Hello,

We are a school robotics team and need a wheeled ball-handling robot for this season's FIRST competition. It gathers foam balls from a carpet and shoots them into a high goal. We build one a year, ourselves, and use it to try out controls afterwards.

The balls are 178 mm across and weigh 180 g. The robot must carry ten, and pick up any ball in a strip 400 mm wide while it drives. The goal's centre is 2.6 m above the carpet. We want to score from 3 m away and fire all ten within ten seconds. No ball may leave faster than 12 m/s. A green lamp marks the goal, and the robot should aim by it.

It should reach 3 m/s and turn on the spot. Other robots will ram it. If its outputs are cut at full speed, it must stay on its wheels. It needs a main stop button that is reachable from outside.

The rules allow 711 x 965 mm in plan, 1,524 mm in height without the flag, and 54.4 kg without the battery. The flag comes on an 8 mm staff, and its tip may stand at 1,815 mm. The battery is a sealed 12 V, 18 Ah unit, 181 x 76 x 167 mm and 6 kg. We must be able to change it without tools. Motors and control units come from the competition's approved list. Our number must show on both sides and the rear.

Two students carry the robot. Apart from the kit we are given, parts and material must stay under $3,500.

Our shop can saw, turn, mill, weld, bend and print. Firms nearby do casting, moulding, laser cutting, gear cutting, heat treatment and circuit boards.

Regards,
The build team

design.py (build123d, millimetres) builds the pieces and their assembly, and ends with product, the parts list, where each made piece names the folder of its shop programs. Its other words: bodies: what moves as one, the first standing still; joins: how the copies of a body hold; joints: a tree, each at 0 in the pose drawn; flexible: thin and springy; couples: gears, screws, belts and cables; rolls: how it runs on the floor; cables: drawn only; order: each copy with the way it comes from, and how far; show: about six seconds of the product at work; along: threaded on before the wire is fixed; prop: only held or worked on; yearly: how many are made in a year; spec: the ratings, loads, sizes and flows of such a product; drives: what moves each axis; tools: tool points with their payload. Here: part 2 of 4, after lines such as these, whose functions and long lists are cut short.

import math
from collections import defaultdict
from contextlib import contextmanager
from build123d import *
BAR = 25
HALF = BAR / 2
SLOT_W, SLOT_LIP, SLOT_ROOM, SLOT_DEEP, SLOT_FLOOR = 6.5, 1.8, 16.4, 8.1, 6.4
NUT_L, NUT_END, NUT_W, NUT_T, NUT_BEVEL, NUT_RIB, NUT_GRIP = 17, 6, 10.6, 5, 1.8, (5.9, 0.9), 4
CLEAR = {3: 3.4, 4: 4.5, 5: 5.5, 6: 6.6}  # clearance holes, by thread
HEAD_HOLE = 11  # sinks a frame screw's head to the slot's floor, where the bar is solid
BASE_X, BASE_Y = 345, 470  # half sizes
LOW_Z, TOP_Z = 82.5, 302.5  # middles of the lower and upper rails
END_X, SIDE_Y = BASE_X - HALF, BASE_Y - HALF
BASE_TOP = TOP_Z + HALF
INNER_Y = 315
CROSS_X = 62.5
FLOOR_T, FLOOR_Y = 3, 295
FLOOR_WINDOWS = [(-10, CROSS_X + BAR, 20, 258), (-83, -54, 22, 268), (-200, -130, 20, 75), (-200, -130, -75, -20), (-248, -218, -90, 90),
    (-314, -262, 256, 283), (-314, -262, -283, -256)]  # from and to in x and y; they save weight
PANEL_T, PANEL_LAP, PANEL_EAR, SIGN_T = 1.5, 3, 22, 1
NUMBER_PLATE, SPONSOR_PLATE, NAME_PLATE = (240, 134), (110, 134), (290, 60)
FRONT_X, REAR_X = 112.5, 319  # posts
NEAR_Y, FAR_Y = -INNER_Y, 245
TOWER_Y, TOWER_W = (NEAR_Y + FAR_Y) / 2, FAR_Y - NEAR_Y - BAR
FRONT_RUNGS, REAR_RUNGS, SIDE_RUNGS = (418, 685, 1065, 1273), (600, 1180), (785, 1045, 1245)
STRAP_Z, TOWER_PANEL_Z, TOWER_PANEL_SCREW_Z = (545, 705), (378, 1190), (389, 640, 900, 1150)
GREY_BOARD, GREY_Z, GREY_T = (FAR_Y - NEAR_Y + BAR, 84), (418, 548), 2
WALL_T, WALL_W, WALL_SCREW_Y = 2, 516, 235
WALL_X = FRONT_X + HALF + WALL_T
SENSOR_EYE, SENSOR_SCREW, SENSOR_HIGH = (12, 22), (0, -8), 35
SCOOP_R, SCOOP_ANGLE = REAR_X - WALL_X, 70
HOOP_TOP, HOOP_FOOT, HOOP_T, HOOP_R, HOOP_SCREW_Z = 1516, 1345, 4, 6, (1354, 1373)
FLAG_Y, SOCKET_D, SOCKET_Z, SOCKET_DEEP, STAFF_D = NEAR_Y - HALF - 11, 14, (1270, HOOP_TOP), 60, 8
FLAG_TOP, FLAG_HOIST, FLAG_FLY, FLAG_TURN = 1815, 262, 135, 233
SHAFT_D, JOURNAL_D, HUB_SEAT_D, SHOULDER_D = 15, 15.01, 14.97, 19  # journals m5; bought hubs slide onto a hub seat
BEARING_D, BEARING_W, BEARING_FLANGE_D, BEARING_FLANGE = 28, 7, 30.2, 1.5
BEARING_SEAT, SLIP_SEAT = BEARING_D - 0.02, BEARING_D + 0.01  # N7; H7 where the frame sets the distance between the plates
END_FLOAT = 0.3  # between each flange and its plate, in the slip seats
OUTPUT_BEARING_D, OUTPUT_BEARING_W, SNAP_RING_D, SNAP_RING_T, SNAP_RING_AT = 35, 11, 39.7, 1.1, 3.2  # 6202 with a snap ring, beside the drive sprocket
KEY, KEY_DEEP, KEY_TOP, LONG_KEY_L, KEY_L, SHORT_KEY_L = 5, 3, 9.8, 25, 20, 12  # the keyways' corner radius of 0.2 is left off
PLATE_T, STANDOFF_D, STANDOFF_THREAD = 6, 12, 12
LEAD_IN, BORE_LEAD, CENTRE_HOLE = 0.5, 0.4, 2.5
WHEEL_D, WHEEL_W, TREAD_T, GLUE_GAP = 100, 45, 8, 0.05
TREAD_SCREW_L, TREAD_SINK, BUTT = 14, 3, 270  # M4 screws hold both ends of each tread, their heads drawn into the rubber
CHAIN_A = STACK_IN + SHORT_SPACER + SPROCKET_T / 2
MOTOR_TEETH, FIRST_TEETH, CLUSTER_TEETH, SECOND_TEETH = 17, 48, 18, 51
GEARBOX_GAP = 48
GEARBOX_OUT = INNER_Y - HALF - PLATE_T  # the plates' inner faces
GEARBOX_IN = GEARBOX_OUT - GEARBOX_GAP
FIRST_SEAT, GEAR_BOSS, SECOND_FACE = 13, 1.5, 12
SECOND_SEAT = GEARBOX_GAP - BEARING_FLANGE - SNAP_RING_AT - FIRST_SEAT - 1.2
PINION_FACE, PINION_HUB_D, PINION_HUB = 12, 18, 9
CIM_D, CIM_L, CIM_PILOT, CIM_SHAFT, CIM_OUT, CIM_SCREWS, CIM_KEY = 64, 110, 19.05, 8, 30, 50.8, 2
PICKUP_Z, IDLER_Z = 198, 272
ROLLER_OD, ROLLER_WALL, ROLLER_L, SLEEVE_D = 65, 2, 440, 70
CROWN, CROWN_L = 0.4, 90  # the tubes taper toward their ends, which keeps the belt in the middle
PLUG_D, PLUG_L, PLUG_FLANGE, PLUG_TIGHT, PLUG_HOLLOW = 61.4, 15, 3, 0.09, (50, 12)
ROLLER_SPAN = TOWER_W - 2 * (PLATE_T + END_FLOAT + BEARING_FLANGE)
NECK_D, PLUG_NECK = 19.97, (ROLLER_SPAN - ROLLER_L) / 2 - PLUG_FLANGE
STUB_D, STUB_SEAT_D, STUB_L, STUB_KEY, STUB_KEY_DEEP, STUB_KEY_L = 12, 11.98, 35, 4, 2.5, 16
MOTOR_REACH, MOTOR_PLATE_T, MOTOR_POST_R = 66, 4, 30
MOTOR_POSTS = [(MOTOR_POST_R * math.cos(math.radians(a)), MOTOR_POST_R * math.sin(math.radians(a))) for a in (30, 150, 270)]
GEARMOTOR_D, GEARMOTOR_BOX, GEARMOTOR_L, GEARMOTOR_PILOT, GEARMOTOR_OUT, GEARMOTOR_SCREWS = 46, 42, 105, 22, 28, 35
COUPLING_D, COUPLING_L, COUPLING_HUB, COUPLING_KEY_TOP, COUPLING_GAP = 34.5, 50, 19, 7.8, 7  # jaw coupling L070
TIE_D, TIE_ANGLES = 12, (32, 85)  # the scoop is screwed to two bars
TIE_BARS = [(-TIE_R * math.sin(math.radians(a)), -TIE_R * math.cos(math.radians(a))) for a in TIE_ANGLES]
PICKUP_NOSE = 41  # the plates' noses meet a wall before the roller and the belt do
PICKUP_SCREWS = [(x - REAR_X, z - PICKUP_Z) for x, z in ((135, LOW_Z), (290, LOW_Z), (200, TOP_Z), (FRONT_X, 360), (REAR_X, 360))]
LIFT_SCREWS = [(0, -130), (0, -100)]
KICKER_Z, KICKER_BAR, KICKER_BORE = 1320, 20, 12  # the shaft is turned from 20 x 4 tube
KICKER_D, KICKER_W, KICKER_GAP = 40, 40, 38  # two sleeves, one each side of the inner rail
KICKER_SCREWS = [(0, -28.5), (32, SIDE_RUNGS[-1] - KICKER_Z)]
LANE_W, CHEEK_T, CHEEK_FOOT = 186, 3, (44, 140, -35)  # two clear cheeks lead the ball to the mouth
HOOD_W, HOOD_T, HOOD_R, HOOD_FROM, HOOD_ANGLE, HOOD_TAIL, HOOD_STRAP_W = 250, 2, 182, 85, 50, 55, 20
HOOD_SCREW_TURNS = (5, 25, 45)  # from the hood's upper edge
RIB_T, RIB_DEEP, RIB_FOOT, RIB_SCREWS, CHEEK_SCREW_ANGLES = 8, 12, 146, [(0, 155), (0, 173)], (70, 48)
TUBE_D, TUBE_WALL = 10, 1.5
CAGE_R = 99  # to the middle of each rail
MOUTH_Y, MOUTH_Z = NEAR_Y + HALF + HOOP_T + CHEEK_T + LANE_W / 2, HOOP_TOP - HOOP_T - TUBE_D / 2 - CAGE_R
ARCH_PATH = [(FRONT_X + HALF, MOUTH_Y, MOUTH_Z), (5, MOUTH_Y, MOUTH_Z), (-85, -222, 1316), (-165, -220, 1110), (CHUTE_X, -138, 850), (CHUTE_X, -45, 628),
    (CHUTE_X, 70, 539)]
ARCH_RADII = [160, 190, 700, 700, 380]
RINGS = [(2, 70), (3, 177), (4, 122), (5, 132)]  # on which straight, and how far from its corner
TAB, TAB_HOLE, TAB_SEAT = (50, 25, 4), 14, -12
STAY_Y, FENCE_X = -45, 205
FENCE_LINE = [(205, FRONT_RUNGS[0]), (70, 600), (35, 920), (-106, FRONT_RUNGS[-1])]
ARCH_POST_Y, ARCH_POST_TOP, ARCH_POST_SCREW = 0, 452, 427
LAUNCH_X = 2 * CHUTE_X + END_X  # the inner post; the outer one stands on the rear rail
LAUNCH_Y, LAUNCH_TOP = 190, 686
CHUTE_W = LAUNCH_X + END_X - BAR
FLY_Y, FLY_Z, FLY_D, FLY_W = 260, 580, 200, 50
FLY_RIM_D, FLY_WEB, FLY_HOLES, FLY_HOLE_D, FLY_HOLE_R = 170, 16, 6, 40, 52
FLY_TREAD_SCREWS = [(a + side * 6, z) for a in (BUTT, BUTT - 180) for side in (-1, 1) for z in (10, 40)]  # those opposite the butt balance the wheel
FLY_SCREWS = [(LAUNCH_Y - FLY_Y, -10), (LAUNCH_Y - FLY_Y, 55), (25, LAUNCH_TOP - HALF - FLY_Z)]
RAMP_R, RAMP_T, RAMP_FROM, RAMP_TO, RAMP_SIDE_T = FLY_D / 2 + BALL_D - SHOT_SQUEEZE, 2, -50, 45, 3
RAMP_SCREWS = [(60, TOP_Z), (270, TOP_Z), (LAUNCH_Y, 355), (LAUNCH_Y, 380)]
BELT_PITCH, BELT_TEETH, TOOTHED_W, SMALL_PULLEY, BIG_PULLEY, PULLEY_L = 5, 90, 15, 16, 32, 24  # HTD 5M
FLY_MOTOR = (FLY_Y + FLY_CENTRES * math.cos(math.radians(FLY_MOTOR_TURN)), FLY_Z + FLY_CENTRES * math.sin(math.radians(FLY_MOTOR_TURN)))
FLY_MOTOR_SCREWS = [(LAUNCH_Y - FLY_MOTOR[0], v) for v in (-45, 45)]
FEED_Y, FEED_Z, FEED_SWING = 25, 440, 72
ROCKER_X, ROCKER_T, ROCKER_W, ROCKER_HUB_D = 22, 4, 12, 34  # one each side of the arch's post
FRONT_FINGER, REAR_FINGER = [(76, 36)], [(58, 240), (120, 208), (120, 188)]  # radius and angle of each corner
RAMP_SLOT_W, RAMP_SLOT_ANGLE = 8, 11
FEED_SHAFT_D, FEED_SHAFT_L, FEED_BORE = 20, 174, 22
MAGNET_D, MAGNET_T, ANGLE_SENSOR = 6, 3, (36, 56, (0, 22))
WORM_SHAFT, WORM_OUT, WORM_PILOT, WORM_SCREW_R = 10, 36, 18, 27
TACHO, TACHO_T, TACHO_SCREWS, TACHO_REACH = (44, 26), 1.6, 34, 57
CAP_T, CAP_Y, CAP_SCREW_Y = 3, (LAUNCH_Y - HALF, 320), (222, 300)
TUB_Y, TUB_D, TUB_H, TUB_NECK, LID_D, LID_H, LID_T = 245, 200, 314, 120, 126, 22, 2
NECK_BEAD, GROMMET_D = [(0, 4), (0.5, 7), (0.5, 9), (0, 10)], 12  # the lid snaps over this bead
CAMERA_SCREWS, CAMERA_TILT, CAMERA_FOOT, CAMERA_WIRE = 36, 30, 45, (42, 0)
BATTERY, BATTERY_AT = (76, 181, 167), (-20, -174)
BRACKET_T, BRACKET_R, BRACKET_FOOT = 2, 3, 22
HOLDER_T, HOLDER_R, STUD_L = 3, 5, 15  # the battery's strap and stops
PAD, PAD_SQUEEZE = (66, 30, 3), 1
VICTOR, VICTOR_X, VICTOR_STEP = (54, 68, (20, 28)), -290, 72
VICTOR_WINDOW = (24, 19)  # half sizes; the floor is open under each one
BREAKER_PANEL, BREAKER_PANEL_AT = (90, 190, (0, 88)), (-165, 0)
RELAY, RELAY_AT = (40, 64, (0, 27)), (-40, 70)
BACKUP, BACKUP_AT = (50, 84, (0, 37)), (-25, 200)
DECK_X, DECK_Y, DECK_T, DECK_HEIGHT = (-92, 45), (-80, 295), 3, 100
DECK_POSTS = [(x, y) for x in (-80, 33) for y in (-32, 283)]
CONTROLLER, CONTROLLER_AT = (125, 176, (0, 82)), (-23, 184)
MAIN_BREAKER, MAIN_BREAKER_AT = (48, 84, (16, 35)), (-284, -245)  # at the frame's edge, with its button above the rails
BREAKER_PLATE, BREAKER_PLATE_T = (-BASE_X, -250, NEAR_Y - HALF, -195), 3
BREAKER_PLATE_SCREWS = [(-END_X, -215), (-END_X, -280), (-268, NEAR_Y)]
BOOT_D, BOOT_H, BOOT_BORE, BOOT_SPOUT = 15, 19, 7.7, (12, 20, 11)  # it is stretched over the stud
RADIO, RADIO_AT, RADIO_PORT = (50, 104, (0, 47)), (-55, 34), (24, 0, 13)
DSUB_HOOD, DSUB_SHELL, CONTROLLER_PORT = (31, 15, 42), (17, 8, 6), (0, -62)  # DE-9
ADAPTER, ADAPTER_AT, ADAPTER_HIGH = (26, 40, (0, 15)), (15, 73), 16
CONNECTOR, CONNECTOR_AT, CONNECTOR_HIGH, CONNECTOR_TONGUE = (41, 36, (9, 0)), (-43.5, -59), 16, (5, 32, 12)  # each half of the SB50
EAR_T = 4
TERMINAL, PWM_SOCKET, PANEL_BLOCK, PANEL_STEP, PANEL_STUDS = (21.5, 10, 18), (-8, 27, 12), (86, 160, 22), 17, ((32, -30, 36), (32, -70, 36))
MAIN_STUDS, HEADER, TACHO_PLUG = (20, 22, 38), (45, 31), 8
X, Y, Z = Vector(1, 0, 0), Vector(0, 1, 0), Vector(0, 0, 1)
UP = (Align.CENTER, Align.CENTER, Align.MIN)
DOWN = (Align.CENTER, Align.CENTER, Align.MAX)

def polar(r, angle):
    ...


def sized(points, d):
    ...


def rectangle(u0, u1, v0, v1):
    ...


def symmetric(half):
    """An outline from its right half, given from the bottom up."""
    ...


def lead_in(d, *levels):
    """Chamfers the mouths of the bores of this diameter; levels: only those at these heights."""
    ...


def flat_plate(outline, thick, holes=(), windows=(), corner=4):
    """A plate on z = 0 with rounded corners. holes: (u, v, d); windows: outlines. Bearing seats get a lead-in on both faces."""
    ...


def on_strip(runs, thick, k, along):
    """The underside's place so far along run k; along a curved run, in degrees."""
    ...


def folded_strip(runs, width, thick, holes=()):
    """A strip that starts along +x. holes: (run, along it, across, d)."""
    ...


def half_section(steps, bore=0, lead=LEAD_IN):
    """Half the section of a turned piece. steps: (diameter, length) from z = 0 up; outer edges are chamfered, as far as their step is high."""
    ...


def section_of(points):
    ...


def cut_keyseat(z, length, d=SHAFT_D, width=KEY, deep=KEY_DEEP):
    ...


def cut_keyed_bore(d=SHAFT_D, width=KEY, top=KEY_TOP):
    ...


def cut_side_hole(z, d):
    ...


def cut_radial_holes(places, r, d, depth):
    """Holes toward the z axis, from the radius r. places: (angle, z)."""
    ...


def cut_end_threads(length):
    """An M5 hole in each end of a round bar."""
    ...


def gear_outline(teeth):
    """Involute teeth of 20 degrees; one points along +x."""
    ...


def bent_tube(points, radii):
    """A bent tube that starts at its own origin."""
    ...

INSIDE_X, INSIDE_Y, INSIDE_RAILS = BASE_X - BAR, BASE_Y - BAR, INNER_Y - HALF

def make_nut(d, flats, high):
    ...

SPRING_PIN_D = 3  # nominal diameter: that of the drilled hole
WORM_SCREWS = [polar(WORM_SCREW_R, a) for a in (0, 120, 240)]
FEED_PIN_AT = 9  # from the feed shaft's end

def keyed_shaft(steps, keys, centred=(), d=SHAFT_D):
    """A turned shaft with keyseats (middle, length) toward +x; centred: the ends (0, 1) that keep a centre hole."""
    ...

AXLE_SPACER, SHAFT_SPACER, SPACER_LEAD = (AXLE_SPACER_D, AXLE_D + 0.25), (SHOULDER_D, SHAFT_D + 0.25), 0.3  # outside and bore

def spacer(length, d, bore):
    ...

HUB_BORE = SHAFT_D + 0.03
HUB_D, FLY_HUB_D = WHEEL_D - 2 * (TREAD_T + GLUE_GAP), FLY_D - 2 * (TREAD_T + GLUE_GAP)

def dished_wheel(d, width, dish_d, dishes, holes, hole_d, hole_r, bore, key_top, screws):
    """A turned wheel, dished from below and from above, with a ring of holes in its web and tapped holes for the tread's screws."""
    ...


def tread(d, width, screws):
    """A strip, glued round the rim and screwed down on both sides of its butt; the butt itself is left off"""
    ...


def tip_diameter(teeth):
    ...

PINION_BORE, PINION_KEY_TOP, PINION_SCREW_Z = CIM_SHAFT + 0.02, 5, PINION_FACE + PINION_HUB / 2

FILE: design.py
def make_motor_pinion():
    with BuildPart() as pinion:
        extrude(gear_outline(MOTOR_TEETH), amount=PINION_FACE)
        Cylinder(PINION_HUB_D / 2, PINION_FACE + PINION_HUB, align=UP)
        cut_keyed_bore(PINION_BORE, CIM_KEY, PINION_KEY_TOP)
        cut_side_hole(PINION_SCREW_Z, 4)
    return pinion.part


GEAR_BOSS_D, GEAR_HUB_D, GEAR_HOLES, GEAR_HOLE_D, GEAR_HOLE_R = 23, 26, 6, 10, 19
FIRST_GEAR_STEPS = [(GEAR_BOSS_D, GEAR_BOSS), (tip_diameter(FIRST_TEETH), FIRST_SEAT - 2 * GEAR_BOSS), (GEAR_BOSS_D, GEAR_BOSS)]
SECOND_GEAR_STEPS = [(GEAR_BOSS_D, GEAR_BOSS), (tip_diameter(SECOND_TEETH), SECOND_FACE), (GEAR_HUB_D, SECOND_SEAT - SECOND_FACE - 2 * GEAR_BOSS),
    (GEAR_BOSS_D, GEAR_BOSS)]


def spur_gear(teeth, steps):
    """A boss at each end bears on a bearing's inner ring or a shoulder; the second step carries the teeth."""
    face = steps[1][1]
    with BuildPart() as gear:
        revolve(section_of(half_section([steps[0], (GEAR_HUB_D, face), *steps[2:]], lead=0)), Axis.Z)
        extrude(gear_outline(teeth).moved(Pos(0, 0, GEAR_BOSS)), amount=face)
        with PolarLocations(GEAR_HOLE_R, GEAR_HOLES, 180 / GEAR_HOLES):
            Cylinder(GEAR_HOLE_D / 2, GEAR_BOSS + face, align=UP, mode=Mode.SUBTRACT)
        cut_keyed_bore(HUB_BORE)
    return gear.part


def make_first_gear():
    return spur_gear(FIRST_TEETH, FIRST_GEAR_STEPS)


def make_second_gear():
    return spur_gear(SECOND_TEETH, SECOND_GEAR_STEPS)


GEARBOX_STACK = GEARBOX_GAP - 2 * BEARING_FLANGE
CLUSTER_FACE = 14
CLUSTER_STEPS = [(JOURNAL_D, BEARING_W + FIRST_SEAT + 0.1), (tip_diameter(CLUSTER_TEETH), CLUSTER_FACE),
    (SHOULDER_D, GEARBOX_STACK - FIRST_SEAT - CLUSTER_FACE - 0.2), (JOURNAL_D, BEARING_W)]
CLUSTER_SEATS = [(BEARING_W + FIRST_SEAT / 2, SHORT_KEY_L)]


def make_cluster_shaft():
    with BuildPart() as shaft:
        revolve(section_of(half_section([CLUSTER_STEPS[0], (SHOULDER_D, CLUSTER_FACE + CLUSTER_STEPS[2][1]), CLUSTER_STEPS[3]], lead=0.3)), Axis.Z)
        extrude(gear_outline(CLUSTER_TEETH).moved(Pos(0, 0, CLUSTER_STEPS[0][1])), amount=CLUSTER_FACE)
        cut_keyseat(*CLUSTER_SEATS[0])
    return shaft.part


GEAR_SHAFT_Y = GEARBOX_IN + BEARING_FLANGE - BEARING_W
OUTPUT_JOURNAL_END = GEARBOX_OUT - SNAP_RING_AT + OUTPUT_BEARING_W + 1
OUTPUT_STEPS = [(JOURNAL_D, BEARING_W), (SHOULDER_D, FIRST_SEAT + 1), (JOURNAL_D, OUTPUT_JOURNAL_END - GEAR_SHAFT_Y - BEARING_W - FIRST_SEAT - 1),
    (HUB_SEAT_D, CHAIN_A + 6 - OUTPUT_JOURNAL_END)]
OUTPUT_SEATS = [(BEARING_W + FIRST_SEAT + 1 + SECOND_SEAT / 2, LONG_KEY_L), (CHAIN_A - 10 - GEAR_SHAFT_Y, LONG_KEY_L)]


def make_output_shaft():
    return keyed_shaft(OUTPUT_STEPS, OUTPUT_SEATS, (1,))


def standoff(length, d=STANDOFF_D, lead=LEAD_IN):
    with BuildPart() as post:
        revolve(section_of(half_section([(d, length)], lead=lead)), Axis.Z)
        cut_end_threads(length)
    return post.part


def make_short_standoff():
    return standoff(GEARBOX_GAP)


# ---------------------------------------------------------------- pickup and lift
PICKUP_SEATS = [(0, 0), (0, IDLER_Z - PICKUP_Z)]


def make_pickup_plate():
    """About the pickup roller's axis. It ties both rails to the tower's posts, and butts on both cross rails, which take a blow on its nose."""
    butt, back, low, top = CROSS_X + HALF - REAR_X, FRONT_X - HALF - REAR_X, LOW_Z - HALF - PICKUP_Z, 175
    rail, web = BASE_TOP - PICKUP_Z, back + 8
    outline = [(butt, low), (-150, low), (-120, -180), (-92, -180), (-70, low), (26, low), (26, -75), (PICKUP_NOSE, -50), (PICKUP_NOSE, 95), (26, 120),
        (26, top), (-16, top), (-40, rail), (-172, rail), (-194, top), (back, top), (back, rail), (butt, rail), (butt, rail - 21), (web, rail - 21),
        (web, low + BAR), (butt, low + BAR)]
    windows = [[(-176, -102), (6, -102), (6, -48), (-20, -48), (-42, -10), (-42, 68)], [(-189, -88), (-48, 92), (-189, 92)]]
    heads = [(END_X - REAR_X, z - PICKUP_Z) for z in (LOW_Z, TOP_Z)]  # a key reaches the frame screws behind the plate
    return flat_plate(outline, PLATE_T, sized(PICKUP_SEATS, SLIP_SEAT) + sized(MOTOR_POSTS + TIE_BARS + PICKUP_SCREWS, CLEAR[5]) + sized(heads, HEAD_HOLE),
        windows)


def make_lift_plate():
    """About the top roller's axis; it slides up the rear post to tension the belt."""
    return flat_plate(symmetric([(14, -142), (14, -70), (35, -10), (35, 24), (20, 32)]), PLATE_T, [(0, 0, SLIP_SEAT)]
        + sized(MOTOR_POSTS + LIFT_SCREWS, CLEAR[5]))


def make_gear_motor_plate():
    screws = [(u * GEARMOTOR_SCREWS / 2, 0) for u in (-1, 1)]
    return flat_plate(symmetric([(10, -39), (27, -10), (35, 10), (35, 24)]), MOTOR_PLATE_T, [(0, 0, GEARMOTOR_PILOT + 0.2)] + sized(MOTOR_POSTS, CLEAR[5])
        + sized(screws, CLEAR[4]))


def make_motor_standoff():
    return standoff(MOTOR_REACH)


TIE_L = TOWER_W - 2 * PLATE_T
TIE_SCREWS = [TIE_L / 2 + side * WALL_SCREW_Y for side in (-1, 1)]


def make_tie_bar():
    with BuildPart() as tie:
        add(standoff(TIE_L, TIE_D, 0))
        cut_radial_holes([(0, z) for z in TIE_SCREWS], TIE_D / 2, 4, TIE_D)
    return tie.part


PLUG_SEAT = (PLUG_D - PLUG_TIGHT, PLUG_L + 1)


def make_roller_tube():
    r = ROLLER_OD / 2
    with BuildPart() as tube:
        revolve(section_of([(r - ROLLER_WALL, 0), (r - CROWN, 0), (r, CROWN_L), (r, ROLLER_L - CROWN_L), (r - CROWN, ROLLER_L), (r - ROLLER_WALL, ROLLER_L)]),
            Axis.Z)
        with Locations((0, 0, 0), (0, 0, ROLLER_L)):
            Cylinder(PLUG_SEAT[0] / 2, 2 * PLUG_SEAT[1], mode=Mode.SUBTRACT)
        lead_in(PLUG_SEAT[0], 0, ROLLER_L)
    return tube.part


IDLE_PLUG_STEPS = [(PLUG_D, PLUG_L), (ROLLER_OD - 1, PLUG_FLANGE), (NECK_D, PLUG_NECK), (JOURNAL_D, BEARING_W + 1)]
DRIVE_PLUG_STEPS = IDLE_PLUG_STEPS + [(STUB_SEAT_D, STUB_L - 1)]
COUPLING_FROM = MOTOR_REACH + MOTOR_PLATE_T - COUPLING_GAP - COUPLING_L  # from the roller plate's outer face
STUB_SEAT = (PLUG_L + (TOWER_W - ROLLER_L) / 2 + COUPLING_FROM + COUPLING_HUB / 2, STUB_KEY_L)


def hollow_plug(steps, centred=()):
    with BuildPart() as plug:
        add(keyed_shaft(steps, [], centred))
        Cylinder(PLUG_HOLLOW[0] / 2, PLUG_HOLLOW[1], align=UP, mode=Mode.SUBTRACT)
    return plug.part


def make_idle_plug():
    return hollow_plug(IDLE_PLUG_STEPS)


def make_drive_plug():
    with BuildPart() as plug:
        add(hollow_plug(DRIVE_PLUG_STEPS, (1,)))
        cut_keyseat(*STUB_SEAT, STUB_D, STUB_KEY, STUB_KEY_DEEP)
    return plug.part


def rubber_sleeve(bore, d, length):
    with BuildPart() as sleeve:
        revolve(section_of(rectangle(bore / 2 + GLUE_GAP, d / 2, 0, length)), Axis.Z)
    return sleeve.part


def make_pickup_sleeve():
    return rubber_sleeve(ROLLER_OD, SLEEVE_D, ROLLER_L)


KICKER_STEPS = [(JOURNAL_D, BEARING_W), (KICKER_BAR, ROLLER_SPAN - 30), (NECK_D, 30), (JOURNAL_D, BEARING_W)]


def make_kicker_shaft():
    with BuildPart() as shaft:
        revolve(section_of(half_section(KICKER_STEPS, KICKER_BORE)), Axis.Z)
    return shaft.part


def make_kicker_sleeve():
    return rubber_sleeve(KICKER_BAR, KICKER_D, KICKER_W)


def make_kicker_plate():
    """About the kicker's axis. Its leg passes the top rung, and is screwed to the side rung."""
    rung, foot = FRONT_RUNGS[-1] + HALF + 0.5 - KICKER_Z, KICKER_SCREWS[1][1] - 10
    outline = [(-19, rung), (HALF + 1, rung), (HALF + 1, foot), (42, foot), (42, -62), (20, -10), (20, 22), (-19, 22)]
    return flat_plate(outline, PLATE_T, [(0, 0, SLIP_SEAT)] + sized(KICKER_SCREWS, CLEAR[5]))


WALL_TOP = FRONT_RUNGS[-1] + HALF
WALL_HOLES = [(y, z) for z in FRONT_RUNGS[1:3] for y in (TOWER_Y - WALL_SCREW_Y, TOWER_Y + WALL_SCREW_Y)] + [(TOWER_Y - WALL_SCREW_Y, FRONT_RUNGS[0]),
    (TOWER_Y - WALL_SCREW_Y, FRONT_RUNGS[-1]), (TOWER_Y + WALL_SCREW_Y, FRONT_RUNGS[-1])]
FENCE_HOLES = [(FENCE_LINE[0][0] - TAB_HOLE + TAB_SEAT, FRONT_RUNGS[0]), (FENCE_LINE[-1][0] + TAB_HOLE - TAB_SEAT, FRONT_RUNGS[-1])]
HOOP_LEG = HOOP_TOP - HOOP_FOOT - HOOP_R - HOOP_T
SCOOP_HOLES = [(1, 90 - a, side * WALL_SCREW_Y, CLEAR[4]) for a in TIE_ANGLES for side in (-1, 1)]
HOOD_RUNS = [(-HOOD_ANGLE, HOOD_R), HOOD_TAIL]
HOOD_Y = MOUTH_Y - LANE_W / 2 + HOOD_W / 2
RIB_Y = [MOUTH_Y + side * (LANE_W - RIB_T) / 2 for side in (-1, 1)]
HOOD_STRAP_Y = (HOOD_W - HOOD_STRAP_W) / 2
HOOD_HOLES = [(0, turn, y - HOOD_Y, CLEAR[4]) for y in RIB_Y for turn in HOOD_SCREW_TURNS]
HOOD_STRAP_SCREWS = [(0, HOOD_SCREW_TURNS[0]), (1, HOOD_TAIL - 12)]
HOLDER_BEND = HOLDER_R + HOLDER_T
CAMERA_UP = 110
STRAP_LEG = BATTERY[2] + PAD[2] - PAD_SQUEEZE + HOLDER_T - 2 * HOLDER_BEND
# runs, width, thickness and holes of each folded piece
STRIPS = {
    "Lift wall": ([WALL_TOP - PICKUP_Z, (SCOOP_ANGLE, SCOOP_R)], WALL_W, WALL_T,
        [(0, WALL_TOP - z, y - TOWER_Y, d) for y, z, d in sized(WALL_HOLES, CLEAR[5]) + sized(FENCE_HOLES, CLEAR[6])] + SCOOP_HOLES),
    "Top hoop": ([HOOP_LEG, (90, HOOP_R), TOWER_W - 2 * (HOOP_R + HOOP_T), (90, HOOP_R), HOOP_LEG], BAR, HOOP_T,
                 [(0, z - HOOP_FOOT, 0, CLEAR[5]) for z in HOOP_SCREW_Z] + [(4, HOOP_LEG - z + HOOP_FOOT, 0, CLEAR[5]) for z in HOOP_SCREW_Z]
                 + [(0, KICKER_Z + v - HOOP_FOOT, 0, CLEAR[5]) for u, v in RIB_SCREWS]),
    "Hood": (HOOD_RUNS, HOOD_W, HOOD_T, HOOD_HOLES + [(*at, HOOD_STRAP_Y, CLEAR[4]) for at in HOOD_STRAP_SCREWS]),
    "Hood strap": ([(-HOOD_ANGLE, HOOD_R + HOOD_T), HOOD_TAIL], HOOD_STRAP_W, HOOD_T, [(*at, 0, CLEAR[4]) for at in HOOD_STRAP_SCREWS]),
    "Ramp floor": ([(RAMP_TO - RAMP_FROM, RAMP_R)], CHUTE_W - 2 * RAMP_SIDE_T, RAMP_T, []),
    "Camera bracket": ([24, (90 - CAMERA_TILT, BRACKET_R), CAMERA_UP + 12], 58, BRACKET_T, [(0, 10, u * CAMERA_SCREWS / 2, CLEAR[4]) for u in (-1, 1)]
        + [(2, CAMERA_UP, u * 24, CLEAR[3]) for u in (-1, 1)]),
    "Battery strap": ([BRACKET_FOOT, (90, HOLDER_R), STRAP_LEG, (-90, HOLDER_R), BATTERY[0] + 1 - 2 * HOLDER_R, (-90, HOLDER_R), STRAP_LEG, (90, HOLDER_R),
        BRACKET_FOOT], 30, HOLDER_T, [(0, 12, 0, CLEAR[5]), (8, BRACKET_FOOT - 12, 0, CLEAR[5])]),
    "Cleat": ([BRACKET_FOOT, (90, HOOP_R), 20, (60, HOOP_R), 20], 14, HOOP_T, [(0, 8, 0, CLEAR[5])]),
    "Battery stop": ([BRACKET_FOOT, (90, HOLDER_R), 35], 60, HOLDER_T, [(0, 10, u * 18, CLEAR[5]) for u in (-1, 1)]),
}


def make_lift_wall():
    return folded_strip(*STRIPS["Lift wall"])


def make_top_hoop():
    return folded_strip(*STRIPS["Top hoop"])


def make_hood():
    return folded_strip(*STRIPS["Hood"])


def make_hood_strap():
    return folded_strip(*STRIPS["Hood strap"])


HOOD_TO = HOOD_FROM - HOOD_ANGLE
HOOD_BACK = (-HALF, math.sqrt(HOOD_R ** 2 - HALF ** 2))
RIB_THREADS = [HOOD_FROM - turn for turn in HOOD_SCREW_TURNS]
CHEEK_SCREWS = [polar(HOOD_R - RIB_DEEP / 2, a) for a in CHEEK_SCREW_ANGLES]


def make_hood_rib():
    """About the kicker's axis. It holds the hood against the ball."""
    inside = HOOD_R - RIB_DEEP
    with BuildPart() as rib:
        with BuildSketch() as face:
            with BuildLine():
                RadiusArc(HOOD_BACK, polar(HOOD_R, HOOD_TO), HOOD_R)
                Line(polar(HOOD_R, HOOD_TO), polar(inside, HOOD_TO))
                RadiusArc(polar(inside, HOOD_TO), polar(inside, 64), -inside)
                Polyline(polar(inside, 64), (-HALF, RIB_FOOT), HOOD_BACK)
            make_face()
            fillet(face.vertices(), 3)
            for u, v, d in sized(RIB_SCREWS, 5) + sized(CHEEK_SCREWS, 4):
                with Locations((u, v)):
                    Circle(d / 2, mode=Mode.SUBTRACT)
        extrude(amount=RIB_T)
        for d, depth in ((4, RIB_DEEP + 2), (3.3, RIB_DEEP + 5)):
            cut_radial_holes([(a, RIB_T / 2) for a in RIB_THREADS], HOOD_R, d, depth)
    return rib.part


def make_hood_cheek():
    """About the kicker's axis; it is cut back round the kicker's plate and the hoop's screws."""
    left, right, low = CHEEK_FOOT
    with BuildPart() as cheek:
        with BuildSketch() as face:
            with BuildLine():
                RadiusArc(HOOD_BACK, polar(HOOD_R, HOOD_TO), HOOD_R)
                Polyline(polar(HOOD_R, HOOD_TO), (right, low), (left, low), (HALF, 64), (-HALF, 64), HOOD_BACK)
            make_face()
            fillet(face.vertices(), 4)
            for u, v, d in sized(RIB_SCREWS, CLEAR[5]) + sized(CHEEK_SCREWS, CLEAR[4]):
                with Locations((u, v)):
                    Circle(d / 2, mode=Mode.SUBTRACT)
        extrude(amount=CHEEK_T)
    return cheek.part


FENCE_FOOT = WALL_X + TAB[2]
FENCE = ([(FENCE_FOOT, *FENCE_LINE[0]), *[(FENCE_X, y, z) for y, z in FENCE_LINE], (FENCE_FOOT, *FENCE_LINE[-1])], [40, 200, 200, 40])


def make_fence():
    return bent_tube(*FENCE)


# ---------------------------------------------------------------- arch
ARCH_WAYS = [(Vector(b) - Vector(a)).normalized() for a, b in zip(ARCH_PATH, ARCH_PATH[1:])]
RING_R = CAGE_R + TUBE_D


def carried_to(offset, straight):
    """Where a direction at the mouth points on a later straight."""
    for a, b in zip(ARCH_WAYS[:straight], ARCH_WAYS[1:]):
        offset = offset.rotate(Axis((0, 0, 0), a.cross(b)), a.get_angle(b))
    return offset


RING_PLANES = [Plane(Vector(ARCH_PATH[k]) + ARCH_WAYS[k] * along, carried_to(Z - Y, k), ARCH_WAYS[k]) for k, along in RINGS]


def rail_line(offset, start_x=ARCH_PATH[0][0]):
    """Corners and radii of a rail that keeps its place beside the balls' path; offset: where it lies at the mouth."""
    points, radii = [Vector(start_x, MOUTH_Y, MOUTH_Z) + offset * CAGE_R], []
    for k, (corner, a, b, r) in enumerate(zip(ARCH_PATH[1:], ARCH_WAYS, ARCH_WAYS[1:], ARCH_RADII)):
        aside = carried_to(offset, k) * CAGE_R
        inward = aside.dot(a.cross(b).normalized().cross(a))
        points.append(Vector(corner) + aside - a * inward * math.tan(math.radians(a.get_angle(b) / 2)))
        radii.append(r - inward)
    return points + [Vector(ARCH_PATH[-1]) + carried_to(offset, len(ARCH_RADII)) * CAGE_R], radii


TUBES = {"Outer rail": rail_line(Z), "Lower rail": rail_line(-Y, FRONT_X - HALF), "Upper rail": rail_line(Y, FRONT_X - HALF),
    "Inner rail": rail_line(-Z, FRONT_X - HALF - TAB[2]), "Fence": FENCE}  # the side rails start behind the cheeks, so that no ball meets their ends
STAY_ON_RING = Plane(RING_PLANES[-1].origin, ARCH_WAYS[-1].cross(Y), ARCH_WAYS[-1]).from_local_coords(polar(RING_R, 20))
STAY_END_WAY = (RING_PLANES[-1].origin - STAY_ON_RING).normalized() * 0.75 + ARCH_WAYS[-1] * 0.66
TUBES["Stay"] = ([(FRONT_X - HALF - TAB[2], STAY_Y, FRONT_RUNGS[1]), (62, STAY_Y, FRONT_RUNGS[1]), (20, STAY_Y, 620), (-40, -20, 538),
    STAY_ON_RING - STAY_END_WAY.normalized() * 45, STAY_ON_RING - STAY_END_WAY.normalized() * (TUBE_D / 2)], [40] * 4)


def make_outer_rail():
    return bent_tube(*TUBES["Outer rail"])


def make_lower_rail():
    return bent_tube(*TUBES["Lower rail"])


def make_upper_rail():
    return bent_tube(*TUBES["Upper rail"])


def make_inner_rail():
    return bent_tube(*TUBES["Inner rail"])


def make_stay():
    return bent_tube(*TUBES["Stay"])


def make_half_ring():
    """Two are laid round the rails and welded into a ring."""
    with BuildPart() as ring:
        with BuildSketch(Plane.XZ):
            with Locations((RING_R, 0)):
                Circle(TUBE_D / 2)
                Circle(TUBE_D / 2 - TUBE_WALL, mode=Mode.SUBTRACT)
        revolve(axis=Axis.Z, revolution_arc=180)
    return ring.part


def make_weld_tab():
    return flat_plate(rectangle(-TAB[0] / 2, TAB[0] / 2, -TAB[1] / 2, TAB[1] / 2), TAB[2], [(TAB_HOLE, 0, CLEAR[6])])


def make_mouth_post():
    """About the kicker's axis; it hangs from the hoop."""
    return flat_plate(rectangle(-HALF, HALF, 64, HOOP_TOP - HOOP_T - KICKER_Z), HOOP_T, sized(RIB_SCREWS, CLEAR[5]), corner=1)


# ---------------------------------------------------------------- launcher
def ramp_side(ear, nose, dip, holes):
    """u along the shot, v up from the floor. ear, nose: the outline at the feed shaft and at the muzzle; dip: a point of the upper edge."""
    heel = (70, 472)
    with BuildPart() as side:
        with BuildSketch() as face:
            with BuildLine():
                Polyline(heel, *ear, (48, 292), (290, 292), (290, 318), (BASE_Y, 318), *nose)
                ThreePointArc(nose[-1], dip, heel)
            make_face()
            fillet(face.vertices(), 4)
            with Locations((420, 345)):
                SlotOverall(64, 24, mode=Mode.SUBTRACT)  # hand hole
            for u, v, d in sized(RAMP_SCREWS, CLEAR[5]) + holes:
                with Locations((u, v)):
                    Circle(d / 2, mode=Mode.SUBTRACT)
        extrude(amount=RAMP_SIDE_T)
        lead_in(BEARING_SEAT)
    return side.part


def make_ramp_outer_side():
    holes = [(FEED_Y, FEED_Z, BEARING_SEAT), (234, 366, 50)] + sized([(285, 342), (80, 396)], 6) + sized(ears(ANGLE_SENSOR, (FEED_Y, FEED_Z)), CLEAR[4])
    return ramp_side([(3, 476), (3, 406), (48, 392)], [(BASE_Y, 416), (290, 402)], (175, 408), holes)


def make_ramp_inner_side():
    holes = [(FEED_Y, FEED_Z, WORM_PILOT + 0.2)] + [(FEED_Y + u, FEED_Z + v, CLEAR[5]) for u, v in WORM_SCREWS] + sized([(398, 428), (360, 364), (316, 356)], 6)
    return ramp_side([(40, 476), (3, 476), (3, 406), (48, 392)], [(BASE_Y, 372), (428, 372), (460, 410), (456, 455), (432, 480)], (250, 385), holes)


def make_ramp_floor():
    """Its upper end is slotted for the rockers' front fingers."""
    runs = STRIPS["Ramp floor"][0]
    with BuildPart() as floor:
        add(folded_strip(*STRIPS["Ramp floor"]))
        with Locations(*[on_strip(runs, RAMP_T, 0, runs[0][0] - RAMP_SLOT_ANGLE) * Pos(0, side * ROCKER_X) for side in (-1, 1)]):
            Box(60, RAMP_SLOT_W, 30, align=(Align.MIN, Align.CENTER, Align.CENTER), mode=Mode.SUBTRACT)
    return floor.part


FEED_STEPS = [(JOURNAL_D, BEARING_W), (FEED_SHAFT_D, FEED_SHAFT_L)]
FEED_SOCKET, FEED_PIN_Z, MAGNET_SEAT = WORM_SHAFT + 0.03, BEARING_W + FEED_SHAFT_L - FEED_PIN_AT, MAGNET_D + 0.1


def make_feed_shaft():
    with BuildPart() as shaft:
        revolve(section_of(half_section(FEED_STEPS)), Axis.Z)
        Cylinder(MAGNET_SEAT / 2, MAGNET_T, align=UP, mode=Mode.SUBTRACT)
        with Locations((0, 0, BEARING_W + FEED_SHAFT_L)):
            Cylinder(FEED_SOCKET / 2, FEED_BORE, align=DOWN, mode=Mode.SUBTRACT)
        lead_in(FEED_SOCKET, BEARING_W + FEED_SHAFT_L)
        cut_radial_holes([(0, FEED_PIN_Z)], FEED_SHAFT_D / 2, SPRING_PIN_D, FEED_SHAFT_D)
    return shaft.part


def make_feed_rocker():
    """About the feed shaft; u runs along the shot."""
    corners = [Vector(polar(*corner)) for corner in FRONT_FINGER + [(0, 0)] + REAR_FINGER]
    with BuildPart() as rocker:
        with BuildSketch():
            Circle(ROCKER_HUB_D / 2)
            for start, end in zip(corners, corners[1:]):
                SlotCenterPoint((start + end) / 2, end, ROCKER_W)
            Circle(FEED_SHAFT_D / 2 + 0.1, mode=Mode.SUBTRACT)
        extrude(amount=ROCKER_T)
    return rocker.part


def make_flywheel():
    return dished_wheel(FLY_HUB_D, FLY_W, FLY_RIM_D, (FLY_W - FLY_WEB, 0), FLY_HOLES, FLY_HOLE_D, FLY_HOLE_R, HUB_BORE, KEY_TOP, FLY_TREAD_SCREWS)


def make_flywheel_tread():
    return tread(FLY_D, FLY_W, FLY_TREAD_SCREWS)


FLY_SPAN = CHUTE_W - 2 * (PLATE_T + END_FLOAT + BEARING_FLANGE)
FLY_SPACER = FLY_SPAN / 2 + FLY_W / 2 - FLY_WEB - 0.2
FLY_STEPS = [(JOURNAL_D, BEARING_W + FLY_SPAN / 2 + FLY_W / 2), (SHOULDER_D, FLY_SPAN / 2 - FLY_W / 2), (JOURNAL_D, BEARING_W + 1), (HUB_SEAT_D, PULLEY_L)]
FLY_SEATS = [(FLY_STEPS[0][1] - FLY_WEB / 2, SHORT_KEY_L), (FLY_SPAN + 2 * BEARING_W + 13, KEY_L)]
TACHO_POSTS = [(u * TACHO_SCREWS / 2, FLY_HOLE_R) for u in (-1, 1)]


def make_flywheel_shaft():
    return keyed_shaft(FLY_STEPS, FLY_SEATS, (0, 1))


def make_flywheel_spacer():
    return spacer(FLY_SPACER, *SHAFT_SPACER)


def make_flywheel_plate():
    back, top = LAUNCH_Y - HALF - FLY_Y, LAUNCH_TOP - FLY_Z
    outline = [(back, -26), (12, -26), (28, -10), (42, top), (back, top)]
    return flat_plate(outline, PLATE_T, [(0, 0, SLIP_SEAT)] + sized(FLY_SCREWS, CLEAR[5]) + sized(TACHO_POSTS, CLEAR[3]))


def make_launcher_motor_plate():
    back = LAUNCH_Y - HALF - FLY_MOTOR[0]
    screws = [(u * CIM_SCREWS / 2, 0) for u in (-1, 1)]
    return flat_plate([(back, -56), (back + BAR, -56), (36, -22), (36, 22), (back + BAR, 56), (back, 56)], PLATE_T, [(0, 0, CIM_PILOT + 0.3)]
        + sized(screws + FLY_MOTOR_SCREWS, CLEAR[5]))


def make_tacho_board():
    return flat_plate(rectangle(-TACHO[0] / 2, TACHO[0] / 2, -TACHO[1] / 2, TACHO[1] / 2), TACHO_T, [(u, 0, 3.2) for u, v in TACHO_POSTS], corner=2)


def make_tacho_standoff():
    return make_nut(3, 5.5, TACHO_REACH)

CAP_SCREWS = [(u * (CHUTE_W + BAR) / 2, y - TUB_Y) for u in (-1, 1) for y in CAP_SCREW_Y]
LID_HOLES = [(u * CAMERA_SCREWS / 2, CAMERA_FOOT - 10, CLEAR[4]) for u in (-1, 1)] + [(*CAMERA_WIRE, GROMMET_D)]


def make_launcher_cap():
    return flat_plate(rectangle(-CHUTE_W / 2 - BAR, CHUTE_W / 2 + BAR, CAP_Y[0] - TUB_Y, CAP_Y[1] - TUB_Y), CAP_T, sized(CAP_SCREWS, CLEAR[5]) + LID_HOLES,
        corner=10)


def make_tub_lid():
    with BuildPart() as lid:
        revolve(section_of([(0, 0), (LID_D / 2 - 2, 0), (LID_D / 2, 2), (LID_D / 2, LID_H), (TUB_NECK / 2 + 0.8, LID_H), (TUB_NECK / 2, LID_H - 3),
                            *[(TUB_NECK / 2 + r, LID_T + z) for r, z in reversed(NECK_BEAD)], (TUB_NECK / 2, LID_T), (0, LID_T)]), Axis.Z)
        for u, v, d in LID_HOLES:
            with Locations((u, v)):
                Cylinder(d / 2, 2 * LID_T, mode=Mode.SUBTRACT)
    return lid.part


def make_grommet():
    """It lines the cables' hole through cap and lid."""
    grip = CAP_T + LID_T
    with BuildPart() as grommet:
        revolve(section_of([(3.5, -1.5), (7.5, -1.5), (7.5, 0), (GROMMET_D / 2, 0), (GROMMET_D / 2, grip), (7.5, grip), (7.5, grip + 1.5), (3.5, grip + 1.5)]),
            Axis.Z)
    return grommet.part


def make_camera_tub():
    """A blown snack tub, standing on its mouth."""
    r, neck = TUB_D / 2, TUB_NECK / 2
    with BuildPart() as tub:
        for wall, mode in ((0, Mode.ADD), (0.8, Mode.SUBTRACT)):
            with BuildSketch(Plane.XZ):
                with BuildLine():
                    Polyline((0, TUB_H - wall), (0, 0), (neck - wall, 0), *[(neck - wall + out, z) for out, z in NECK_BEAD], (neck - wall, 28 + wall / 2))
                    ThreePointArc((neck - wall, 28 + wall / 2), (r - 11 - wall, 64), (r - wall, 110))
                    Polyline((r - wall, 110), (r - wall, 232), (r - 3 - wall, 238), (r - wall, 244), (r - wall, TUB_H - 50))
                    ThreePointArc((r - wall, TUB_H - 50), (r - 7 - wall, TUB_H - 20), (r - 26, TUB_H - wall))
                    Line((r - 26, TUB_H - wall), (0, TUB_H - wall))
                make_face()
            revolve(axis=Axis.Z, mode=mode)
    return tub.part


def make_camera_bracket():
    return folded_strip(*STRIPS["Camera bracket"])


def make_camera():
    """Two boards on two tapped posts, with the lens along +z."""
    with BuildPart() as camera:
        with Locations((0, -24), (0, 24)):
            Cylinder(3, 6, align=UP)
        with Locations((0, 0, 6)):
            Box(45, 57, 12, align=UP)
            Box(18, 18, 22, align=UP)
            Cylinder(7, 36, align=UP)
        with Locations((0, -24), (0, 24)):
            Cylinder(1.5, 7, align=UP, mode=Mode.SUBTRACT)
    return camera.part


# ---------------------------------------------------------------- panels and flag
PANEL_X, PANEL_Y, PANEL_Z = INSIDE_X + PANEL_LAP, INSIDE_Y + PANEL_LAP, (LOW_Z + HALF - PANEL_LAP, TOP_Z - HALF + PANEL_LAP)
REAR_PANEL_SCREWS = [(y, z) for y in (-400, -150, 150, 400) for z in (LOW_Z, TOP_Z)]
SIDE_PANEL_SCREWS = [(x, z) for x in (-240, 240) for z in (LOW_Z, TOP_Z)]
NEAR_COVER_SCREWS = [(-200, -SIDE_Y), (200, -SIDE_Y), (-END_X, -360), (END_X, -360)]
FAR_COVER_SCREWS = [(x, y) for x in (-50, 280) for y in (SIDE_Y, INNER_Y)]
TOWER_PANEL_SCREWS = [(x, z) for x in (FRONT_X, REAR_X) for z in TOWER_PANEL_SCREW_Z]
STRAP_HOLES = [(FRONT_X, 0), (REAR_X, 0)]
GREY_SCREWS = [(u * (FAR_Y - NEAR_Y) / 2, 0) for u in (-1, 1)]


def eared_panel(u0, u1, v0, v1, screws):
    """A pane that fills an opening of the frame, with an ear that reaches out to each screw."""
    with BuildPart() as panel:
        with BuildSketch() as face:
            Polygon(*rectangle(u0, u1, v0, v1), align=None)
            for u, v in screws:
                with Locations((u, v)):
                    Rectangle(*((PANEL_EAR, BAR) if u0 < u < u1 else (BAR, PANEL_EAR)))
            fillet(face.vertices(), 3)
            with Locations(*screws):
                Circle(CLEAR[5] / 2, mode=Mode.SUBTRACT)
        extrude(amount=PANEL_T)
    return panel.part


def make_rear_panel():
    return eared_panel(-PANEL_Y, PANEL_Y, *PANEL_Z, REAR_PANEL_SCREWS)


def make_side_panel():
    return eared_panel(-PANEL_X, PANEL_X, *PANEL_Z, SIDE_PANEL_SCREWS)


def make_near_cover():
    return eared_panel(-PANEL_X, PANEL_X, -PANEL_Y, NEAR_Y - HALF - 2, NEAR_COVER_SCREWS)


def make_far_cover():
    return eared_panel(LAUNCH_X + BAR, PANEL_X, INNER_Y + HALF - PANEL_LAP, PANEL_Y, FAR_COVER_SCREWS)


def make_tower_panel():
    return eared_panel(FRONT_X + HALF, REAR_X - HALF, *TOWER_PANEL_Z, TOWER_PANEL_SCREWS)


def make_tower_strap():
    return flat_plate(rectangle(FRONT_X - HALF, BASE_X, -9, 9), BRACKET_T, sized(STRAP_HOLES, CLEAR[5]))


def make_cleat():
    return folded_strip(*STRIPS["Cleat"])


def centred_plate(size, thick, holes=()):
    return flat_plate(rectangle(-size[0] / 2, size[0] / 2, -size[1] / 2, size[1] / 2), thick, holes, corner=2)


def make_grey_board():
    return centred_plate(GREY_BOARD, GREY_T, sized(GREY_SCREWS, CLEAR[5]))


def make_number_plate():
    return centred_plate(NUMBER_PLATE, SIGN_T)


def make_sponsor_plate():
    return centred_plate(SPONSOR_PLATE, SIGN_T)


def make_name_plate():
    return centred_plate(NAME_PLATE, SIGN_T)


SOCKET_L, SOCKET_BORE = SOCKET_Z[1] - SOCKET_Z[0], STAFF_D + 0.3
STAFF_L = FLAG_TOP - SOCKET_Z[1] + SOCKET_DEEP


def make_flag_socket():
    with BuildPart() as socket:
        Cylinder(SOCKET_D / 2, SOCKET_L, align=UP)
        with Locations((0, 0, SOCKET_L)):
            Cylinder(SOCKET_BORE / 2, SOCKET_DEEP, align=DOWN, mode=Mode.SUBTRACT)
        lead_in(SOCKET_BORE, SOCKET_L)
    return socket.part


def make_flag_staff():
    with BuildPart() as staff:
        Cylinder(STAFF_D / 2, STAFF_L, align=UP)
    return staff.part


def make_flag():
    with BuildPart() as flag:
        with BuildSketch(Plane.XZ):
            Polygon((0, 0), (FLAG_FLY, 60), (0, FLAG_HOIST), align=None)
        extrude(amount=0.5, both=True)
        Cylinder(STAFF_D / 2 + 1, FLAG_HOIST, align=UP)
        Cylinder(STAFF_D / 2, FLAG_HOIST, align=UP, mode=Mode.SUBTRACT)
    return flag.part


# ---------------------------------------------------------------- electrics
def ears(size, at=(0, 0)):
    return [(at[0] + side * size[2][0], at[1] + side * size[2][1]) for side in (-1, 1)]


VICTORS_AT = [(VICTOR_X, k * VICTOR_STEP) for k in range(-3, 4)]
ON_FLOOR = [("Breaker panel", BREAKER_PANEL, BREAKER_PANEL_AT), ("Relay", RELAY, RELAY_AT),
    ("Backup battery", BACKUP, BACKUP_AT)] + [("Speed controller", VICTOR, at) for at in VICTORS_AT]
ON_DECK = [("Robot controller", CONTROLLER, CONTROLLER_AT), ("Radio modem", RADIO, RADIO_AT), ("Serial adapter", ADAPTER, ADAPTER_AT),
    ("Battery socket", CONNECTOR, CONNECTOR_AT)]
FLOOR_SCREWS = [(x, y) for x in (-END_X, CROSS_X) for y in (-270, 270)] + [(-105, ARCH_POST_Y)]
STRAP_REACH = BATTERY[0] / 2 + 0.5 + HOLDER_BEND + BRACKET_FOOT
STOP_REACH = BATTERY[1] / 2 + 0.3 + HOLDER_BEND + BRACKET_FOOT
STRAP_STUDS = [(BATTERY_AT[0] + u * (STRAP_REACH - 12), BATTERY_AT[1]) for u in (-1, 1)]
STOP_SCREWS = [(BATTERY_AT[0] + u * 18, BATTERY_AT[1] + v * (STOP_REACH - 10)) for v in (-1, 1) for u in (-1, 1)]
FLOOR_STUDS = [(*p, 4) for name, size, at in ON_FLOOR for p in ears(size, at)] + sized(STRAP_STUDS, 5)  # each unit comes off from above


def make_floor():
    """Each gearbox comes out through a notch, with the floor and its wiring in place."""
    left, right, neck = -250, -95, 115
    side = [(-BASE_X, FLOOR_Y), (left, FLOOR_Y), (left, neck), (right, neck), (right, FLOOR_Y), (CROSS_X + HALF, FLOOR_Y)]
    du, dv = VICTOR_WINDOW
    windows = [rectangle(*window) for window in FLOOR_WINDOWS] + [rectangle(u - du, u + du, v - dv, v + dv) for u, v in VICTORS_AT]
    return flat_plate([(u, -v) for u, v in side] + side[::-1], FLOOR_T, sized(FLOOR_SCREWS + DECK_POSTS + STOP_SCREWS, CLEAR[5]) + FLOOR_STUDS, windows,
        corner=8)


def make_breaker_plate():
    return flat_plate(rectangle(*BREAKER_PLATE), BREAKER_PLATE_T, sized(BREAKER_PLATE_SCREWS, CLEAR[5]) + sized(ears(MAIN_BREAKER, MAIN_BREAKER_AT), CLEAR[4]),
        corner=8)


def make_deck():
    return flat_plate(rectangle(*DECK_X, *DECK_Y), DECK_T, sized(DECK_POSTS, CLEAR[5]) + [(*p, CLEAR[4]) for name, size, at in ON_DECK for p in ears(size, at)],
        corner=8)


def make_deck_standoff():
    return standoff(DECK_HEIGHT)


def make_battery_strap():
    return folded_strip(*STRIPS["Battery strap"])


def make_battery_stop():
    return folded_strip(*STRIPS["Battery stop"])


def make_battery_pad():
    return centred_plate(PAD, PAD[2])


BATTERY_POSTS = [(24, 76), (24, -76)]


def make_battery():
    with BuildPart() as battery:
        Box(*BATTERY, align=UP)
        fillet(battery.edges().filter_by(Axis.Z), 4)
        chamfer(battery.faces().sort_by(Axis.Z)[-1].edges(), 2)
        with Locations(*[(u, v, BATTERY[2]) for u, v in BATTERY_POSTS]):
            Box(12, 12, 12, align=UP)
    return battery.part


def housed_unit(size, blocks, posts=()):
    """A unit on a flange with two screw holes. blocks: (x, y, length, width, height); posts: (x, y, diameter, height)."""
    with BuildPart() as unit:
        with BuildSketch():
            RectangleRounded(size[0], size[1], 3)
        extrude(amount=EAR_T)
        for u, v, length, width, high in blocks:
            with Locations((u, v)):
                Box(length, width, high, align=UP)
        for u, v, d, high in posts:
            with Locations((u, v)):
                Cylinder(d / 2, high, align=UP)
        with Locations(*ears(size)):
            Cylinder(CLEAR[4] / 2, 2 * EAR_T, mode=Mode.SUBTRACT)
    return unit.part


def make_speed_controller():
    """Two supply terminals toward +x, two motor terminals toward -x, and a fan on top."""
    with BuildPart() as victor:
        add(housed_unit(VICTOR, [(0, 0, 52, 44, 11), (0, 0, 32, 44, 30), (*PWM_SOCKET[:2], 9, 4, PWM_SOCKET[2])],
            [(u * TERMINAL[0], v * TERMINAL[1], 8, TERMINAL[2]) for u in (-1, 1) for v in (-1, 1)]))
        with Locations((0, 0, 30)):
            Box(32, 40, 20, align=UP)
        with BuildSketch(Plane.XY.offset(50)):
            Circle(15)
            Circle(7, mode=Mode.SUBTRACT)
        extrude(amount=-12, mode=Mode.SUBTRACT)
    return victor.part


def make_breaker_panel():
    return housed_unit(BREAKER_PANEL, [(0, 0, *PANEL_BLOCK)] + [(0, k * PANEL_STEP, 30, 9, 48) for k in range(-4, 5)],
        [(u, v, 10, high) for u, v, high in PANEL_STUDS])


def make_relay():
    return housed_unit(RELAY, [(0, 0, 38, 42, 22), (8, 0, 6, 19, 32)])


def make_backup_battery():
    return housed_unit(BACKUP, [(0, 0, 46, 60, 34)])


def make_robot_controller():
    with BuildPart() as controller:
        add(housed_unit(CONTROLLER, [(0, 0, 122, 150, 24), (*CONTROLLER_PORT, 32, 13, HEADER[1])] + [(u * HEADER[0], 0, 9, 120, HEADER[1]) for u in (-1, 1)]))
        with Locations((*CONTROLLER_PORT, HEADER[1])):
            Box(*DSUB_SHELL, align=DOWN, mode=Mode.SUBTRACT)
    return controller.part


def make_main_breaker():
    apart, body, high = MAIN_STUDS
    return housed_unit(MAIN_BREAKER, [(0, 0, 46, 56, body), (0, 0, 40, 24, 36)], [(0, v * apart, 8, high) for v in (-1, 1)] + [(8, 0, 12, 48)])


def make_terminal_boot():
    """It covers a stud and its lug; the lead leaves along +x."""
    d, reach, z = BOOT_SPOUT
    with BuildPart() as boot:
        Cylinder(BOOT_D / 2, BOOT_H, align=UP)
        with Locations((0, 0, z)):
            Cylinder(d / 2, reach, rotation=(0, 90, 0), align=UP)
        Cylinder(BOOT_BORE / 2, MAIN_STUDS[2] - MAIN_STUDS[1], align=UP, mode=Mode.SUBTRACT)
    return boot.part


RADIO_SOCKET = Plane(RADIO_PORT, Y, X).location


def make_radio_modem():
    with BuildPart() as radio:
        add(housed_unit(RADIO, [(0, 0, 2 * RADIO_PORT[0], 82, 24)], [(14, 28, 8, 105)]))
        with Locations(RADIO_SOCKET):
            Box(*DSUB_SHELL, align=DOWN, mode=Mode.SUBTRACT)
    return radio.part


def make_radio_plug():
    """The shell lies below z = 0, the hood above."""
    with BuildPart() as plug:
        Box(*DSUB_HOOD, align=UP)
        chamfer(plug.edges().filter_by(Axis.Y).group_by(Axis.Z)[-1], 9)
        Box(*DSUB_SHELL, align=DOWN)
    return plug.part


def make_serial_adapter():
    return housed_unit(ADAPTER, [(0, 0, 24, 20, ADAPTER_HIGH)])


ANGLE_SENSOR_HIGH = 12


def make_angle_sensor():
    """It bridges the feed shaft's bearing, and reads the magnet in the shaft's end."""
    with BuildPart() as sensor:
        add(housed_unit(ANGLE_SENSOR, [], [(0, 0, 34, ANGLE_SENSOR_HIGH)]))
        Cylinder(BEARING_FLANGE_D / 2 + 0.2, BEARING_FLANGE + 1.5, align=UP, mode=Mode.SUBTRACT)
    return sensor.part


def connector_half(mode):
    """Its leads leave along -x. mode: whether it has the tongue or the mouth."""
    length, width, screws = CONNECTOR
    with BuildPart() as half:
        add(housed_unit(CONNECTOR, [(length / 2 - 3.5, 0, 7, width, CONNECTOR_HIGH)] + [(0, v * 12, length, 12, CONNECTOR_HIGH) for v in (-1, 1)]))
        with Locations((length / 2, 0, CONNECTOR_HIGH / 2)):
            Box(2 * CONNECTOR_TONGUE[0], *CONNECTOR_TONGUE[1:], mode=mode)
    return half.part


def make_battery_socket():
    """The robot's half, which is screwed to the deck."""
    return connector_half(Mode.SUBTRACT)


def make_battery_plug():
    """The battery's half; its contacts alone hold it, and it pulls off by hand."""
    return connector_half(Mode.ADD)


def make_ball_sensor():
    """A photoelectric switch on its foot; the lens looks along +x."""
    with BuildPart() as sensor:
        Box(20, 40, 2, align=UP)
        with Locations((-2, SENSOR_EYE[0], 0)):
            Box(20, 15, SENSOR_HIGH, align=UP)
        with Locations((8, *SENSOR_EYE)):
            Cylinder(6, 3, rotation=(0, 90, 0), align=UP)
        with Locations(SENSOR_SCREW):
            Cylinder(CLEAR[5] / 2, 4, mode=Mode.SUBTRACT)
    return sensor.part


# ---------------------------------------------------------------- placing, in the order of assembly
PLACES, BODIES, JOINS = defaultdict(list), defaultdict(list), []
STEPS = [[]]  # the robot's steps, and those of a group while it is on the bench
STANDING, NUTS = [], defaultdict(list)  # each bar's place, and the nuts that are slid into it
JOINTS, COUPLES, DRIVES = [], [], []


def put(name, place, body="frame"):
    """One more copy of a piece."""
    PLACES[name].append(place)
    BODIES[body].append(f"{name}-{len(PLACES[name])}")
    return BODIES[body][-1]


def step(copies, way, travel=60):
    STEPS[-1].append({"put": [copies] if isinstance(copies, str) else copies, "from": list(way), "travel": travel})
    return copies


def guide(copy, *moves):
    """A way in of several moves, given from the place outward."""
    STEPS[-1].append({"put": [copy], "path": [list(move) for move in moves]})


def fit(name, place, way, travel=60, body="frame"):
    return step(put(name, place, body), way, travel)


def lace(name, place):
    """A chain or belt that is closed round its wheels. The toothed belt is endless, and is slipped over its pulleys"""
    STEPS[-1].append({"put": [put(name, place)], "in_place": "wound"})
    return STEPS[-1][-1]["put"][0]


@contextmanager
def bench(name, way, travel, then=None):
    """What is built aside, and then goes in as one."""
    STEPS.append([])
    yield
    STEPS[-2].append({"group": name, "steps": STEPS[-1]})
    STEPS.pop()
    if then:
        guide("@" + name, way * travel, then)
    else:
        step("@" + name, way, travel)


def facing(at, way, x_dir=None):
    return Plane(at, x_dir or (Y if abs(Vector(way).X) > 0.9 else X), way).location


def spot(place, u=0, v=0, w=0):
    return (place * Pos(u, v, w)).position


def normal(place):
    return Plane(place).z_dir


def screw(d, length, at, way, body="frame"):
    """A button head screw whose head bears at `at` and looks along `way`."""
    return put(f"Screw M{d}x{length}", facing(at, way), body)


def screws(d, length, place, points, w, side=1):
    """Screws through a plate: their heads bear on the level w, and look along its normal or against it."""
    way = normal(place) * side
    for u, v in points:
        step(screw(d, length, spot(place, u, v, w), way), way, length + 2)


def tread_screws(wheel, d, places, body):
    for angle, z in places:
        way = Plane(wheel * Rot(0, 0, angle)).x_dir
        step(screw(4, TREAD_SCREW_L, spot(wheel, w=z) + way * (d / 2 - TREAD_SINK), way, body), way, TREAD_SCREW_L + 6)


def lock_nuts(d, place, points, w, side=1):
    """Nuts that bear on the level w."""
    way = normal(place) * side
    step([put(f"Lock nut M{d}", facing(spot(place, u, v, w), way)) for u, v in points], way, 12)


def bar_at(point):
    """The bar that has a slot's mouth at this point, its axis, and the way that slot opens."""
    for copy, plane, length in STANDING:
        p = plane.to_local_coords(point)
        if 0 < p.Z < length and abs(math.hypot(p.X, p.Y) - HALF) < 0.01 and min(abs(p.X), abs(p.Y)) < 0.01:
            return copy, plane.z_dir, (plane.x_dir * p.X + plane.y_dir * p.Y) / HALF


def slot_screws(place, points, thick, d=5, more=0, aside=None):
    """Screws a plate to the bars behind it. more: what else lies under the heads; aside: the way out of a closed bay."""
    for u, v in points:
        mouth = spot(place, u, v) if bar_at(spot(place, u, v)) else spot(place, u, v, thick)
        copy, axis, way = bar_at(mouth)
        length = next(n for n in (8, 10, 12, 16) if n >= thick + more + SLOT_LIP + NUT_GRIP)
        NUTS[copy].append(put(f"Slot nut M{d}", facing(mouth - way * SLOT_LIP, way, axis)))
        copy = screw(d, length, mouth + way * (thick + more), way)
        if aside:
            guide(copy, way * (length + 2), aside)
        else:
            step(copy, way, length + 2)


def bolt_on(name, place, points, thick, way, travel=60, d=5):
    copy = fit(name, place, way, travel)
    slot_screws(place, points, thick, d)
    return copy
